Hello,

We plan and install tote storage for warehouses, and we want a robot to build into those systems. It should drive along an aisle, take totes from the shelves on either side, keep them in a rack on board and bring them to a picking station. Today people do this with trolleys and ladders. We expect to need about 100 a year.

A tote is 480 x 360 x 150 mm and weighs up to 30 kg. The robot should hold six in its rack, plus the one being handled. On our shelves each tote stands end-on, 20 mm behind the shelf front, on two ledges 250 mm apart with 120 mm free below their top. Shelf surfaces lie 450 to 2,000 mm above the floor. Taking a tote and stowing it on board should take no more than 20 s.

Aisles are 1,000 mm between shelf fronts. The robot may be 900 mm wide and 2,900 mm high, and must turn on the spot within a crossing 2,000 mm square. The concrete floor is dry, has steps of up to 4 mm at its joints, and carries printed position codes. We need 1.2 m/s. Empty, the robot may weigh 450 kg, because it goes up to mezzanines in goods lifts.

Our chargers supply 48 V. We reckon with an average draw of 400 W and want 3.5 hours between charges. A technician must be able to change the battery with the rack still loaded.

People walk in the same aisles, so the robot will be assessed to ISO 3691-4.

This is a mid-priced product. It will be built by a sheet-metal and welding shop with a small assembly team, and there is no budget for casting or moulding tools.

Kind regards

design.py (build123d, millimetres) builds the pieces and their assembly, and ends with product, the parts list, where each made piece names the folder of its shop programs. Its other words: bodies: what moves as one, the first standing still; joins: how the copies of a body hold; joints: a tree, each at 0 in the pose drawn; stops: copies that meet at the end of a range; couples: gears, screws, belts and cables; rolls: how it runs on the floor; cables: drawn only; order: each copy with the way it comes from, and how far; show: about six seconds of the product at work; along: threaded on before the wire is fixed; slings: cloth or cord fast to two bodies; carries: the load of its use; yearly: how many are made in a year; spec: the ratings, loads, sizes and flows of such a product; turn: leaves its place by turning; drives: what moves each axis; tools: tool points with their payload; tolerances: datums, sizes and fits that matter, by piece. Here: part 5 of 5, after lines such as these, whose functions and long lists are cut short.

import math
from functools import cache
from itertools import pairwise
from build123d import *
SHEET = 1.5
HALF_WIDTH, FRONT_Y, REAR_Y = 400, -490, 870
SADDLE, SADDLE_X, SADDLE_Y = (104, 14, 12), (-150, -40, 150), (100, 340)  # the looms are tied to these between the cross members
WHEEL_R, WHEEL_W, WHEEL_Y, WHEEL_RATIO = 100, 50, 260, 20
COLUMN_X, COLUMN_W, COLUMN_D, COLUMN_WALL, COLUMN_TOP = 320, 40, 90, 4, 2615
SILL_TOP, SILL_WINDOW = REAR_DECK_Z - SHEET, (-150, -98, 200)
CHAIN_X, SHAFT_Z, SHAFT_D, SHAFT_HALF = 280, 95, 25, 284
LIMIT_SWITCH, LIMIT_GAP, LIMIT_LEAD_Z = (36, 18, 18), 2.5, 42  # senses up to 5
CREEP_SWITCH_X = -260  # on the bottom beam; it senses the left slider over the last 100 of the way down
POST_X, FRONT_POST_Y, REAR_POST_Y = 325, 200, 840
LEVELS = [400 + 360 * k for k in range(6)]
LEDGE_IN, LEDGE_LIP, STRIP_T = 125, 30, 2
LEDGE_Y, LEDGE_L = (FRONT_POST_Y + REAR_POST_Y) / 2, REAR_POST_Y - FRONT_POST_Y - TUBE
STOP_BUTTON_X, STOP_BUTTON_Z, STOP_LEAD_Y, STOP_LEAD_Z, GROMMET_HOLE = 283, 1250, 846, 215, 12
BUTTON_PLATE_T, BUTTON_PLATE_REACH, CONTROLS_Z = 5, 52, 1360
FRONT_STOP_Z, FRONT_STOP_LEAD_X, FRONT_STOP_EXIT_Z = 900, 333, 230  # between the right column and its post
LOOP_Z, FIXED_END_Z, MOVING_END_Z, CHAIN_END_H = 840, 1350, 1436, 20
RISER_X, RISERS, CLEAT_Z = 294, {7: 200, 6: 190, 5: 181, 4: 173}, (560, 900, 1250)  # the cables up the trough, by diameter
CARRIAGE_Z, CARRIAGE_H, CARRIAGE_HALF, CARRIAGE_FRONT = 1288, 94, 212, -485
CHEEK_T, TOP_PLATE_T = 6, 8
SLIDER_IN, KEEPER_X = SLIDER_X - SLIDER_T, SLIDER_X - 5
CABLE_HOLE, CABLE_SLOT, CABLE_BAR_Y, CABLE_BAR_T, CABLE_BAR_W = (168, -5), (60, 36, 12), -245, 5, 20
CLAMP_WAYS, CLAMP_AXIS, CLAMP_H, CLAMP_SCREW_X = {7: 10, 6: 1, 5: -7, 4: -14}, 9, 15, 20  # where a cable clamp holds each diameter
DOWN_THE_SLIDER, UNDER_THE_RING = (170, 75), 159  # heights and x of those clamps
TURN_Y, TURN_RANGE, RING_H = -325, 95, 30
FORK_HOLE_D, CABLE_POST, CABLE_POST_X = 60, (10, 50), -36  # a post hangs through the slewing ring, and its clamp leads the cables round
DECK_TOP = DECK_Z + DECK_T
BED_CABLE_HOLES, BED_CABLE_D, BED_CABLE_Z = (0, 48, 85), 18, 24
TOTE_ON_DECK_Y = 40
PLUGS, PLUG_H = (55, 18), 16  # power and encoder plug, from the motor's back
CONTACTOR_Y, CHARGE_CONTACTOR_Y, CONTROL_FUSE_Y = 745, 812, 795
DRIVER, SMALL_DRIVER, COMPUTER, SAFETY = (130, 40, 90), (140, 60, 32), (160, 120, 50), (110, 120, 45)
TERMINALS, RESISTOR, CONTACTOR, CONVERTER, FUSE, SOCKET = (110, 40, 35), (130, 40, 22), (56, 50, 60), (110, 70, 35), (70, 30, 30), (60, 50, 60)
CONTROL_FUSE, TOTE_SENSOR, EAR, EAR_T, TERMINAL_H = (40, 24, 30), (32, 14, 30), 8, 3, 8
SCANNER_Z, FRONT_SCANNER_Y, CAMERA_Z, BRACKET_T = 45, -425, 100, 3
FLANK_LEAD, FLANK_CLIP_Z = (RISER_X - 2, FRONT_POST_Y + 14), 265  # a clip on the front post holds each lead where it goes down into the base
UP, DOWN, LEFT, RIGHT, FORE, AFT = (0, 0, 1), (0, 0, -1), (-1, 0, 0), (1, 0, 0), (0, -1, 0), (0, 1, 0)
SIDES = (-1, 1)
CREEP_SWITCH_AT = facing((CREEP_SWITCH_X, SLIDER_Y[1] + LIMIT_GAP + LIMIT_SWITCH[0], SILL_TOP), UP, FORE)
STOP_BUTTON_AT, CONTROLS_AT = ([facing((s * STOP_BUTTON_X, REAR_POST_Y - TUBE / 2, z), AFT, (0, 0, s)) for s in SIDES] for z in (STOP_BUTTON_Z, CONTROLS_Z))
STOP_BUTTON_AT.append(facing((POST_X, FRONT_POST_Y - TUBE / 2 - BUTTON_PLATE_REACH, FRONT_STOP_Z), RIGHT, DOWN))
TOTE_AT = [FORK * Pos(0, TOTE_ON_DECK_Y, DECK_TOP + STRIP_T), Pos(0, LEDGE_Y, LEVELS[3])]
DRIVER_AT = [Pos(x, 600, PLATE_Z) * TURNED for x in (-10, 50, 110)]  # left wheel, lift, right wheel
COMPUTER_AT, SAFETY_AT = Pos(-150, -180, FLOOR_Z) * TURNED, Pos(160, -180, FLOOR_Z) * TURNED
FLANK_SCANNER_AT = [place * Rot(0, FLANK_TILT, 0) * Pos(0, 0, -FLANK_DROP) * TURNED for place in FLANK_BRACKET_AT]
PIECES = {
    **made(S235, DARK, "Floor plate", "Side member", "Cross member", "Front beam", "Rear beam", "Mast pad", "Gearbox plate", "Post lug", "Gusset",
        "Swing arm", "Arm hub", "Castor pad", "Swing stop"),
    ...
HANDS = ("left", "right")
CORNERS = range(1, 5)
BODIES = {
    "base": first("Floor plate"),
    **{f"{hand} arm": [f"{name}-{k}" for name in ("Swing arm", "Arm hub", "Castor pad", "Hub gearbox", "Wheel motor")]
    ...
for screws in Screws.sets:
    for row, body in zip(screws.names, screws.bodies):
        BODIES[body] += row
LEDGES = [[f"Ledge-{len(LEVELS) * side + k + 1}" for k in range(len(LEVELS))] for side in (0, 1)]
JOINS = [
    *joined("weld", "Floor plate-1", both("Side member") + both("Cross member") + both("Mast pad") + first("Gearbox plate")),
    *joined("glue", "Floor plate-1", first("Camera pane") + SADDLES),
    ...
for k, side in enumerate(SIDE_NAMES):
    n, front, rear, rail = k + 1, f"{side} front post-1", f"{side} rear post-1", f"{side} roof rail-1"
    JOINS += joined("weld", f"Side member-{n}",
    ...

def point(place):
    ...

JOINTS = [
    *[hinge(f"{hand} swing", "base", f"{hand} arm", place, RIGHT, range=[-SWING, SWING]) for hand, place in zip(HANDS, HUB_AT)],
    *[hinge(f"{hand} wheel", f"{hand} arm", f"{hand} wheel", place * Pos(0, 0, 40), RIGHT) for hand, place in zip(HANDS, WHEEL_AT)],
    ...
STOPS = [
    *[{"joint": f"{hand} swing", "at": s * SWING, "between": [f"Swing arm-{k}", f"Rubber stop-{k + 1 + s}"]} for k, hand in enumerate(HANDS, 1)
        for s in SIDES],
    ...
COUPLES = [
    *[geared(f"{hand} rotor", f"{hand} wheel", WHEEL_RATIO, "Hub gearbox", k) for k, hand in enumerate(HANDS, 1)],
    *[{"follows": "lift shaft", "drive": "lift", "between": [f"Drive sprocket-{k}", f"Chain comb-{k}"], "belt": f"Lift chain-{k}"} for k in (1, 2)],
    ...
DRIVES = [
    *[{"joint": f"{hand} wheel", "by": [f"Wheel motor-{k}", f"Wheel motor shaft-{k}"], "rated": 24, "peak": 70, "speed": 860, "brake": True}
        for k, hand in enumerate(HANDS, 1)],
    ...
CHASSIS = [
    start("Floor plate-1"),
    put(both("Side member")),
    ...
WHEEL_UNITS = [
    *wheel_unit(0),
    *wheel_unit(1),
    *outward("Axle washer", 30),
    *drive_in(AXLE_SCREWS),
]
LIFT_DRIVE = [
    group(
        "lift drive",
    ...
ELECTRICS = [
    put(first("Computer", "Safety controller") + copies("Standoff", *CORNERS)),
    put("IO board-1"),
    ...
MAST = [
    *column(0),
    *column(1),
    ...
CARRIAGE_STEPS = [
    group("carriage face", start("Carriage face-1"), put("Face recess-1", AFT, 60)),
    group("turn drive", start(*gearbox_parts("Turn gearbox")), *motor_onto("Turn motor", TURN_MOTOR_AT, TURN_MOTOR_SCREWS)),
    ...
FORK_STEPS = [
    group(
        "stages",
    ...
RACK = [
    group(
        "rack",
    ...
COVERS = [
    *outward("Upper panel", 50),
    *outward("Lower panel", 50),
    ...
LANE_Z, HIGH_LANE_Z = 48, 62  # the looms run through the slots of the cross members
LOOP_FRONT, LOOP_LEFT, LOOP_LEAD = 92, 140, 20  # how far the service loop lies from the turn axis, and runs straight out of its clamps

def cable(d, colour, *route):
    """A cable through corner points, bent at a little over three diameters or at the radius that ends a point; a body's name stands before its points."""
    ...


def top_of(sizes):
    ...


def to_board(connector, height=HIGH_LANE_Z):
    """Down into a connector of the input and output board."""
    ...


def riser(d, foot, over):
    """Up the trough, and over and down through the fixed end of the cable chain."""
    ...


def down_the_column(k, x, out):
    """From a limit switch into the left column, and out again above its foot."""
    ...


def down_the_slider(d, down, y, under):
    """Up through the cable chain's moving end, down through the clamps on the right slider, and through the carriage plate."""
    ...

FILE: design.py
def service_loop(d, rise):
    """From the clamp on the bar down onto the tray, in a loop that opens and closes as the fork turns, to the clamp on the post and up through the ring."""
    out, lying, held = CLAMP_WAYS[d], d / 2 - CARRIAGE_H, UNDER_Z - RING_H
    right, front, left, radius = UNDER_THE_RING + out, TURN_Y - LOOP_FRONT - out, -LOOP_LEFT - out, LOOP_FRONT / 2 - 1 + out
    return [(right, CABLE_BAR_Y - LOOP_LEAD, UNDER_Z), (right, front, lying, 80 + out), (left, front, lying, radius), (left, TURN_Y + out, lying, radius),
        "fork", (CABLE_POST_X - LOOP_LEAD, out, held), (rise, out, held)]


def across_the_front(lane, y, x):
    """From a lane on the left, through the front cross member and over the other looms to the safety controller."""
    return [(lane, -33, HIGH_LANE_Z), (lane, y, 80), (x, y, 80), (x, SAFETY_BACK + 12, 69), (x, SAFETY_BACK, 69)]


def from_the_flank(s, lane):
    """From a scanner under the lowest ledge, down beside the front post."""
    (plug, _, z), x, y = (FLANK_SCANNER_AT[s > 0] * Pos(0, -30, 15)).position, s * FLANK_LEAD[0], FLANK_LEAD[1]
    return [(plug, LEDGE_Y - 30, z), (plug, LEDGE_Y - 80, z), (x, y, z), (x, y, 223), (lane, y, 223), (lane, y, HIGH_LANE_Z)]


def over_the_saddles(x):
    """Down from the high lane onto both saddles."""
    return [(x, SADDLE_Y[1] + 40, HIGH_LANE_Z), (x, SADDLE_Y[1] + 10, LANE_Z - 3), (x, SADDLE_Y[0] - 10, LANE_Z - 3), (x, SADDLE_Y[0] - 40, HIGH_LANE_Z)]


UNDER_Z = CABLE_BAR_T - CARRIAGE_H + CLAMP_AXIS
DRIVER_X, DRIVER_FRONT, DRIVER_BACK = [place.position.X for place in DRIVER_AT], 535, 665
DRIVER_TOP, TERMINAL_TOP, CONTACTOR_TOP = top_of(DRIVER), top_of(TERMINALS), top_of(CONTACTOR)
COMPUTER_BACK, SAFETY_BACK, CONVERTER_FRONT, ISOLATOR_FRONT = -100, -125, 720, REAR_Y - SHEET - 55
SAFETY_LEFT = SAFETY_AT.position.X - SAFETY[1] / 2
CONTACTOR_FRONT = CONTACTOR_Y - CONTACTOR[1] / 2
CHAIN_TOP, TURN_TERMINALS = MOVING_END_Z - CARRIAGE_Z, -TOP_PLATE_T - SMALL_DRIVER[2] - TERMINAL_H

# Rails
#   48 V, 80 A: battery, socket, main fuse, isolator, two contactors in series, terminal block (10 mm2); from there 4 mm2 to each of the three
#     drivers in the base, and 2.5 mm2 through the cable chain to the turn driver and on through the slewing ring to the reach driver.
#   24 V, 10 A: from the converter, which has its own fuse ahead of the contactors, to safety controller, computer and board; the bus cable carries it on to
#     the drivers' logic, and the scanners, cameras and sensors have it from the unit that reads them.
#   24 V for the brakes, 0.5 A each: only through the safety controller's relays, in the yellow lead to each of the five drivers. That lead also carries
#     the stop signal, both channels of safe torque off and, from the three drivers in the base, the encoder's count back to the speed monitor.
# Motors and brakes: each on its own driver by one power cable; encoders: to that driver by one signal cable. Braking resistor: lift driver.
# Three stop buttons, four scanners, the lift's two limit switches and its creep switch, reset button, key switch and lamp: safety controller.
#   At a stop the motors brake first, the wheels with 720 N together, and without power their brakes alone give as much: 0.9 m from full speed at 590 kg,
#   either way, on a floor whose friction is 0.4 or more; that the castors stay down, with the carriage low, is to be tested. The scanners' fields grow with the speed,
#   to 1.4 m with 0.2 s of response and a margin, and a turn on the spot needs both flank fields clear. At standstill, or at once if an axis leaves
#   its ramp, the controller takes away the brakes' supply and the torque; a stop button or limit switch also drops both contactors, until reset.
#   While the creep switch is covered the lift is held to 60 mm/s. Only then may the wheels run, and only while they stand may the lift climb from it.
# Fan and sounder: the board, which has the states of stop and fields from the safety controller and talks CAN to the computer, as the battery does.
# Height sensor and the switch at a turn of 90: turn driver. Tote sensor and home sensor: reach driver; only with the deck home may the fork turn,
#   the wheels run or the lift go faster than it creeps.
# Cameras and antenna: computer. Charging contacts: through the third contactor, which the safety controller closes only at the charger,
# to the main fuse; at all other times they are dead.
# Leads that run side by side (24 V and its return, the cores of a motor or sensor) are drawn as one cable
# The four cables of the carriage run on unbroken inside the cable chain, where they are left undrawn
CABLES = [
    # 48 V
    cable(7, "red", (-185, 535, top_of(SOCKET)), (-185, 535, 190), (-120, 535, 190), (-120, 535, top_of(FUSE))),
    cable(7, "red", (-82, 535, top_of(FUSE)), (-82, 535, 212), (-36, 535, 212), (-36, 690, 212), (210, 690, 212), (210, ISOLATOR_FRONT, 212)),
    cable(7, "red", (234, ISOLATOR_FRONT, 190), (234, CONTACTOR_Y, 190), (234, CONTACTOR_Y, CONTACTOR_TOP)),
    cable(7, "red", (198, CONTACTOR_Y, CONTACTOR_TOP), (198, CONTACTOR_Y, 187), (142, CONTACTOR_Y, 187), (142, CONTACTOR_Y, CONTACTOR_TOP)),
    cable(7, "red", (108, CONTACTOR_Y, CONTACTOR_TOP), (108, CONTACTOR_Y, 187), (180, 646, 187), (180, 646, TERMINAL_TOP)),
    cable(7, "black", (-215, 535, top_of(SOCKET)), (-215, 535, 226), (-215, 490, 226), (180, 490, 226), (180, 555, 226), (180, 555, TERMINAL_TOP)),
    cable(7, "red", (221, REAR_Y - 12, 125), (221, 834, 125), (175, 834, 125), (175, 834, 188), (135, CHARGE_CONTACTOR_Y, 188),
        (135, CHARGE_CONTACTOR_Y, CONTACTOR_TOP)),
    cable(7, "red", (108, CHARGE_CONTACTOR_Y, CONTACTOR_TOP), (108, CHARGE_CONTACTOR_Y, 203), (200, 780, 203), (200, ISOLATOR_FRONT, 203)),
    cable(7, "black", (229, REAR_Y - 12, 125), (229, 830, 125), (274, 830, 125), (274, 565, 170), (180, 565, 170), (180, 565, TERMINAL_TOP)),
    cable(4, "red", (224, ISOLATOR_FRONT, 172), (224, CONTROL_FUSE_Y, 172), (224, CONTROL_FUSE_Y, top_of(CONTROL_FUSE))),
    cable(4, "red", (206, CONTROL_FUSE_Y, top_of(CONTROL_FUSE)), (206, CONTROL_FUSE_Y, 176), (25, CONTROL_FUSE_Y, 176),
        (25, CONTROL_FUSE_Y, top_of(CONVERTER))),
    cable(4, "black", (180, 633, TERMINAL_TOP), (180, 633, 150), (150, 633, 150), (150, 695, 150), (25, 695, 150), (25, 730, 150),
        (25, 730, top_of(CONVERTER))),
    *[cable(7, "black", (180, y, TERMINAL_TOP), (180, y, 213), (x, y, 213), (x, y, DRIVER_TOP)) for x, y in zip(DRIVER_X, (615, 595, 575))],
    cable(5, "black", (DRIVER_X[1], 652, DRIVER_TOP), (DRIVER_X[1], 652, 207), (238, 652, 207), (238, 652, top_of(RESISTOR))),
    # Motors with their brakes, and encoders
    *[cable(d, colour, (x + s * aside, DRIVER_FRONT, z), (x + s * aside, y, z), (s * plug, y, z), f"{hand} arm", (s * plug, WHEEL_Y, z),
        (s * plug, WHEEL_Y, WHEEL_R + 30 + PLUG_H))
      for hand, s, x in zip(HANDS, SIDES, DRIVER_X[::2])
      for d, colour, aside, y, z, plug in ((7, "orange", 10, 400, 173, 203), (5, "green", -8, 380, 163, 166))],
    cable(7, "orange", (40, DRIVER_FRONT, 175), (40, 260, 175), (85, 260, 175), (85, 260, SHAFT_Z + 40 + PLUG_H)),
    cable(5, "green", (58, DRIVER_FRONT, 168), (58, 420, 168), (85, 297, 168), (85, 297, SHAFT_Z + 40 + PLUG_H)),
    cable(6, "orange", "carriage", (130, -66, TURN_TERMINALS), (130, -66, -68), (30 + PLUG_H, -66, -68)),
    cable(4, "green", "carriage", (130, -48, TURN_TERMINALS), (130, -48, -64), (80, -29, -64), (30 + PLUG_H, -29, -64)),
    *[cable(d, colour, "fork", (120, y, BED_CABLE_Z), (-108, y, BED_CABLE_Z), (-108, y, 79), (-152, y, 79))
        for d, colour, y in ((6, "orange", 85), (4, "green", 51))],
    # 24 V
    cable(5, "grey", (45, CONVERTER_FRONT, 120), (45, 697, 120), (138, 697, 120), (138, 494, 120), (138, 494, LANE_Z), (138, SAFETY_BACK, LANE_Z)),
    cable(5, "grey", (-3, CONVERTER_FRONT, 112), (-3, 702, 112), (-52, 702, 112), (-52, 494, 112), (-52, 494, LANE_Z), (-125, 400, LANE_Z),
        (-125, COMPUTER_BACK, LANE_Z)),
    cable(4, "grey", (8, CONVERTER_FRONT, 118), (8, 694, 118), (-45, 694, 118), (-45, 494, 118), (-45, 494, HIGH_LANE_Z), *over_the_saddles(-49),
        (-20, -10, HIGH_LANE_Z), *to_board("supply")),
    cable(3, "grey", (95, 850, 175), (75, 850, 175), (75, 850, 100), (-38, 850, 100), (-38, 497, 100), (-38, 497, HIGH_LANE_Z),
        *over_the_saddles(-43), (22, 0, HIGH_LANE_Z), (22, -50, HIGH_LANE_Z), *to_board("fan")),
    # Stop circuit
    *[cable(5, "yellow", (s * (STOP_BUTTON_X + 20), STOP_LEAD_Y, STOP_BUTTON_Z), (s * POST_X, STOP_LEAD_Y, STOP_BUTTON_Z),
        (s * POST_X, STOP_LEAD_Y, STOP_LEAD_Z),
            (s * 278, STOP_LEAD_Y, STOP_LEAD_Z), (s * 278, 150, STOP_LEAD_Z), (s * 192, 150, STOP_LEAD_Z), *rest)
      for s, rest in ((-1, [(-192, 150, 55), (-192, -80, 55), (125, -80, 55), (125, SAFETY_BACK, 55)]), (1, [(192, 150, 55), (192, SAFETY_BACK, 55)]))],
    *[cable(4, "yellow", (s * STOP_BUTTON_X, STOP_LEAD_Y, CONTROLS_Z - 33), (s * STOP_BUTTON_X, STOP_LEAD_Y, STOP_BUTTON_Z + 33)) for s in SIDES],
    cable(5, "yellow", (FRONT_STOP_LEAD_X, STOP_BUTTON_AT[2].position.Y + 20, FRONT_STOP_Z), (FRONT_STOP_LEAD_X, FRONT_POST_Y, FRONT_STOP_Z),
        (FRONT_STOP_LEAD_X, FRONT_POST_Y, FRONT_STOP_EXIT_Z), (FRONT_STOP_LEAD_X, 135, FRONT_STOP_EXIT_Z), (184, 135, FRONT_STOP_EXIT_Z),
        (184, 135, HIGH_LANE_Z), (184, SAFETY_BACK, HIGH_LANE_Z)),
    cable(5, "yellow", *from_the_flank(-1, -185), *across_the_front(-185, -86, 108)),
    cable(5, "yellow", *from_the_flank(1, 176), (176, SAFETY_BACK, HIGH_LANE_Z)),
    cable(5, "yellow", (30, -455, 60), (160, -455, 60), (160, -235, 60)),
    cable(5, "yellow", (0, REAR_Y, SCANNER_Z + 10), (0, 380, SCANNER_Z + 10), (168, 380, SCANNER_Z + 10), (168, SAFETY_BACK, SCANNER_Z + 10)),
    cable(4, "yellow", (184, SAFETY_BACK, LANE_Z), (184, 400, LANE_Z), (209, 494, LANE_Z), (209, 494, 110), (209, CONTACTOR_FRONT, 110)),
    cable(4, "yellow", (175, SAFETY_BACK, LANE_Z), (175, 498, LANE_Z), (175, 498, 104), (148, 498, 104), (148, CONTACTOR_FRONT, 104)),
    cable(4, "yellow", (149, SAFETY_BACK, LANE_Z), (149, 484, LANE_Z), (149, 484, 105), (80, 484, 105), (80, 690, 105), (72, 712, 105),
        (72, CHARGE_CONTACTOR_Y, 105), (97, CHARGE_CONTACTOR_Y, 105)),
    cable(5, "yellow", (160, SAFETY_BACK, LANE_Z), (160, 430, LANE_Z), (160, 430, 150), (DRIVER_X[2], 430, 150), (DRIVER_X[2], DRIVER_FRONT, 150)),
    *[cable(5, "yellow", (lane, SAFETY_BACK, 45), (lane, y, 45), (x, y, 45), (x, y, 139), (x, DRIVER_FRONT, 139))
        for lane, y, x in ((108, 395, DRIVER_X[0] - 10), (118, 405, DRIVER_X[1]))],
    *[cable(3, "grey", *down_the_column(k, x, y), (-280, y, 160), (lane, y, 160), (lane, y, HIGH_LANE_Z), *across_the_front(lane, turn, end))
        for k, (x, y, lane, turn, end) in enumerate(((2 - COLUMN_X, 126, -170, -70, 124), (-2 - COLUMN_X, 134, -178, -78, 116)))],

    cable(3, "grey", *[(x, y, SILL_TOP + LIMIT_SWITCH[2] / 2) for x, y in ((CREEP_SWITCH_X, CREEP_SWITCH_AT.position.Y), (CREEP_SWITCH_X, 152), (-292, 152))],
        (-292, 152, 228), (-162, 152, 228), (-162, 152, HIGH_LANE_Z), *across_the_front(-162, -62, 132)),
    cable(3, "grey", (SAFETY_LEFT, -153, 68), *to_board("field", 68)),
    cable(3, "grey", (SAFETY_LEFT, -143, 72), (20, -143, 72), *to_board("stop", 72)),
    # Bus, sensors and radio
    cable(4, "violet", (-200, 510, 125), (-200, 436, 125), (-150, 436, LANE_Z), (-150, COMPUTER_BACK, LANE_Z)),
    cable(5, "violet", (-140, COMPUTER_BACK, LANE_Z), (-140, 430, LANE_Z), (-140, 430, 150), (DRIVER_X[0], 430, 150), (DRIVER_X[0], DRIVER_FRONT, 150)),
    *[cable(4, "violet", (a + 8, DRIVER_BACK, 165), (a + 8, 682, 165), (b - 8, 682, 165), (b - 8, DRIVER_BACK, 165)) for a, b in zip(DRIVER_X, DRIVER_X[1:])],
    cable(4, "violet", (-90, -207, HIGH_LANE_Z), *to_board("bus")),
    cable(5, "violet", (-90, -228, 65), (SAFETY_LEFT, -228, 65)),
    cable(5, "green", (-35, WHEEL_Y, 125), (-110, WHEEL_Y, 125), (-110, WHEEL_Y, 64), (-110, COMPUTER_BACK, 64)),
    cable(3, "black", (-160, COMPUTER_BACK, LANE_Z), (-160, 420, LANE_Z), (-160, 420, 200), (-48, 420, 200), (-48, 780, 200), (40, 780, 200),
        (40, REAR_Y - 10, 200)),
    cable(4, "black", "carriage", (36 - SLIDER_IN, -4, 50), (-200, -4, 40), (-190, -15, 14), (-150, -30, 14), (-150, -40, -20), (100, -40, -20)),
    cable(3, "grey", "fork", (-143, -60, BED_CABLE_Z), (-92, -60, BED_CABLE_Z), (-92, 44, BED_CABLE_Z), (120, 44, BED_CABLE_Z)),
    cable(3, "grey", "fork", (-101, -130, 19), (-85, -130, 19), (-85, 47, 19), (120, 47, 19)),
    cable(3, "grey", "carriage", (191, TURN_Y, 9), (203, TURN_Y, 9), (203, -45, 9), (178, -17, 9), (178, -17, -25), (178, -43, -25), (160, -43, -25)),
    # Up the trough to the cable chain: power, bus, camera and stop circuit
    cable(7, "black", (190, 545, 118), (190, 505, 118), (190, 505, 200), (190, RISERS[7], 200), *riser(7, 200, 35)),
    cable(6, "black", (94, DRIVER_FRONT, 135), (94, 505, 135), (94, 505, 188), (94, RISERS[6], 188), *riser(6, 188, 45)),
    cable(5, "black", (-100, COMPUTER_BACK, 72), (-100, -50, 72), (150, -50, 64), (150, RISERS[5], 64), (150, RISERS[5], 180), *riser(5, 180, 55)),
    cable(4, "yellow", (160, SAFETY_BACK, HIGH_LANE_Z), (160, RISERS[4], HIGH_LANE_Z), (160, RISERS[4], 172), *riser(4, 172, 65)),
    # From its moving end to the turn driver, and on through the slewing ring to the fork
    *[cable(d, colour, *down_the_slider(d, x, y, UNDER_Z), (x, terminal + 40, UNDER_Z), (130, terminal, UNDER_Z), (130, terminal, TURN_TERMINALS))
        for d, colour, x, y, terminal in ((7, "black", 186, -8, -106), (6, "black", 172, -5, -92), (4, "yellow", 150, 0, -80))],
    *[cable(d, colour, "carriage", (130, y, TURN_TERMINALS), (130, y, UNDER_Z), (UNDER_THE_RING + CLAMP_WAYS[d], y - 45, UNDER_Z), *service_loop(d, -4),
        (-4, CLAMP_WAYS[d], z), (30, aside, z), (120, aside, z))
        for d, colour, y, aside, z in ((7, "black", -124, 4, BED_CABLE_Z), (6, "black", -142, -4, BED_CABLE_Z), (4, "yellow", -160, -0.5, 18.5))],
    cable(5, "black", *down_the_slider(5, 160, -3, UNDER_Z - 8), (UNDER_THE_RING + CLAMP_WAYS[5], -205, UNDER_Z - 8),
        (UNDER_THE_RING + CLAMP_WAYS[5], -228, UNDER_Z), *service_loop(5, -12), (-12, CLAMP_WAYS[5], 15), (-12, 120, 13.5), (22, 180, 20), (22, 236, 20)),
]

PAYLOAD_KG = 30
TO_LEVEL_5 = LEVELS[4] + 15 - (CARRIAGE_Z + RING_H + DECK_TOP + STRIP_T)
TO_THE_LEDGE = (LEDGE_Y - TURN_Y - TOTE_ON_DECK_Y) / 2  # the working stroke, which ends short of the pegs

product = {
    "name": "Tote-handling storage robot",
    "yearly": 100,
    "pieces": PIECES,
    "bodies": BODIES,
    "joins": JOINS,
    "joints": JOINTS,
    "stops": STOPS,
    "couples": COUPLES,
    "drives": DRIVES,
    "rolls": {"along": list(FORE), "wheels": [[f"{hand} wheel", f"Tyre-{k}"]
        for k, hand in enumerate(HANDS, 1)] + [[f"castor wheel {k}", f"Castor wheel-{k}"] for k in CORNERS]},
    "slings": [["Cable chain-1", "base", "carriage"]],  # it rolls through its loop and is never taut
    "tolerances": {"together": [["Mast foot", "Mast pad"]]},  # the columns are set to the carriage, then reamed and dowelled
    "cables": CABLES,
    "tools": [{"on": "Deck-1", "at": point(TOTE_AT[0]), "payload_kg": PAYLOAD_KG}],
    "carries": [{"on": ["Deck-1"], "newtons": 10 * PAYLOAD_KG}] + [{"on": [row[k] for row in LEDGES], "newtons": 10 * PAYLOAD_KG} for k in range(len(LEVELS))],
    "order": CHASSIS + LIFT_DRIVE + ELECTRICS + MAST + WHEEL_UNITS + CARRIAGE_STEPS + FORK_STEPS + RACK + COVERS,
    "show": [
        {"move": {"lift": -960}, "seconds": 2.5},  # the creep switch is covered, so the wheels may run
        {"move": {"roll": 700}, "seconds": 1.5},
        {"move": {"lift": -600, "turn": 90}, "seconds": 1.5},
        {"move": {"reach": TO_THE_LEDGE}, "seconds": 0.9},
        {"move": {"lift": -560}, "seconds": 0.3},
        {"move": {"reach": 0}, "seconds": 0.9},
        {"move": {"lift": TO_LEVEL_5, "turn": 0}, "seconds": 2},
        {"move": {"reach": TO_THE_LEDGE}, "seconds": 0.9},
        {"move": {"lift": TO_LEVEL_5 - 14}, "seconds": 0.3},
    ],
    "spec": {"size": [None, 2 * HALF_WIDTH, COLUMN_TOP], "grams": 345000, "volts": 48, "watts": 400, "run_hours": 3.5},
}
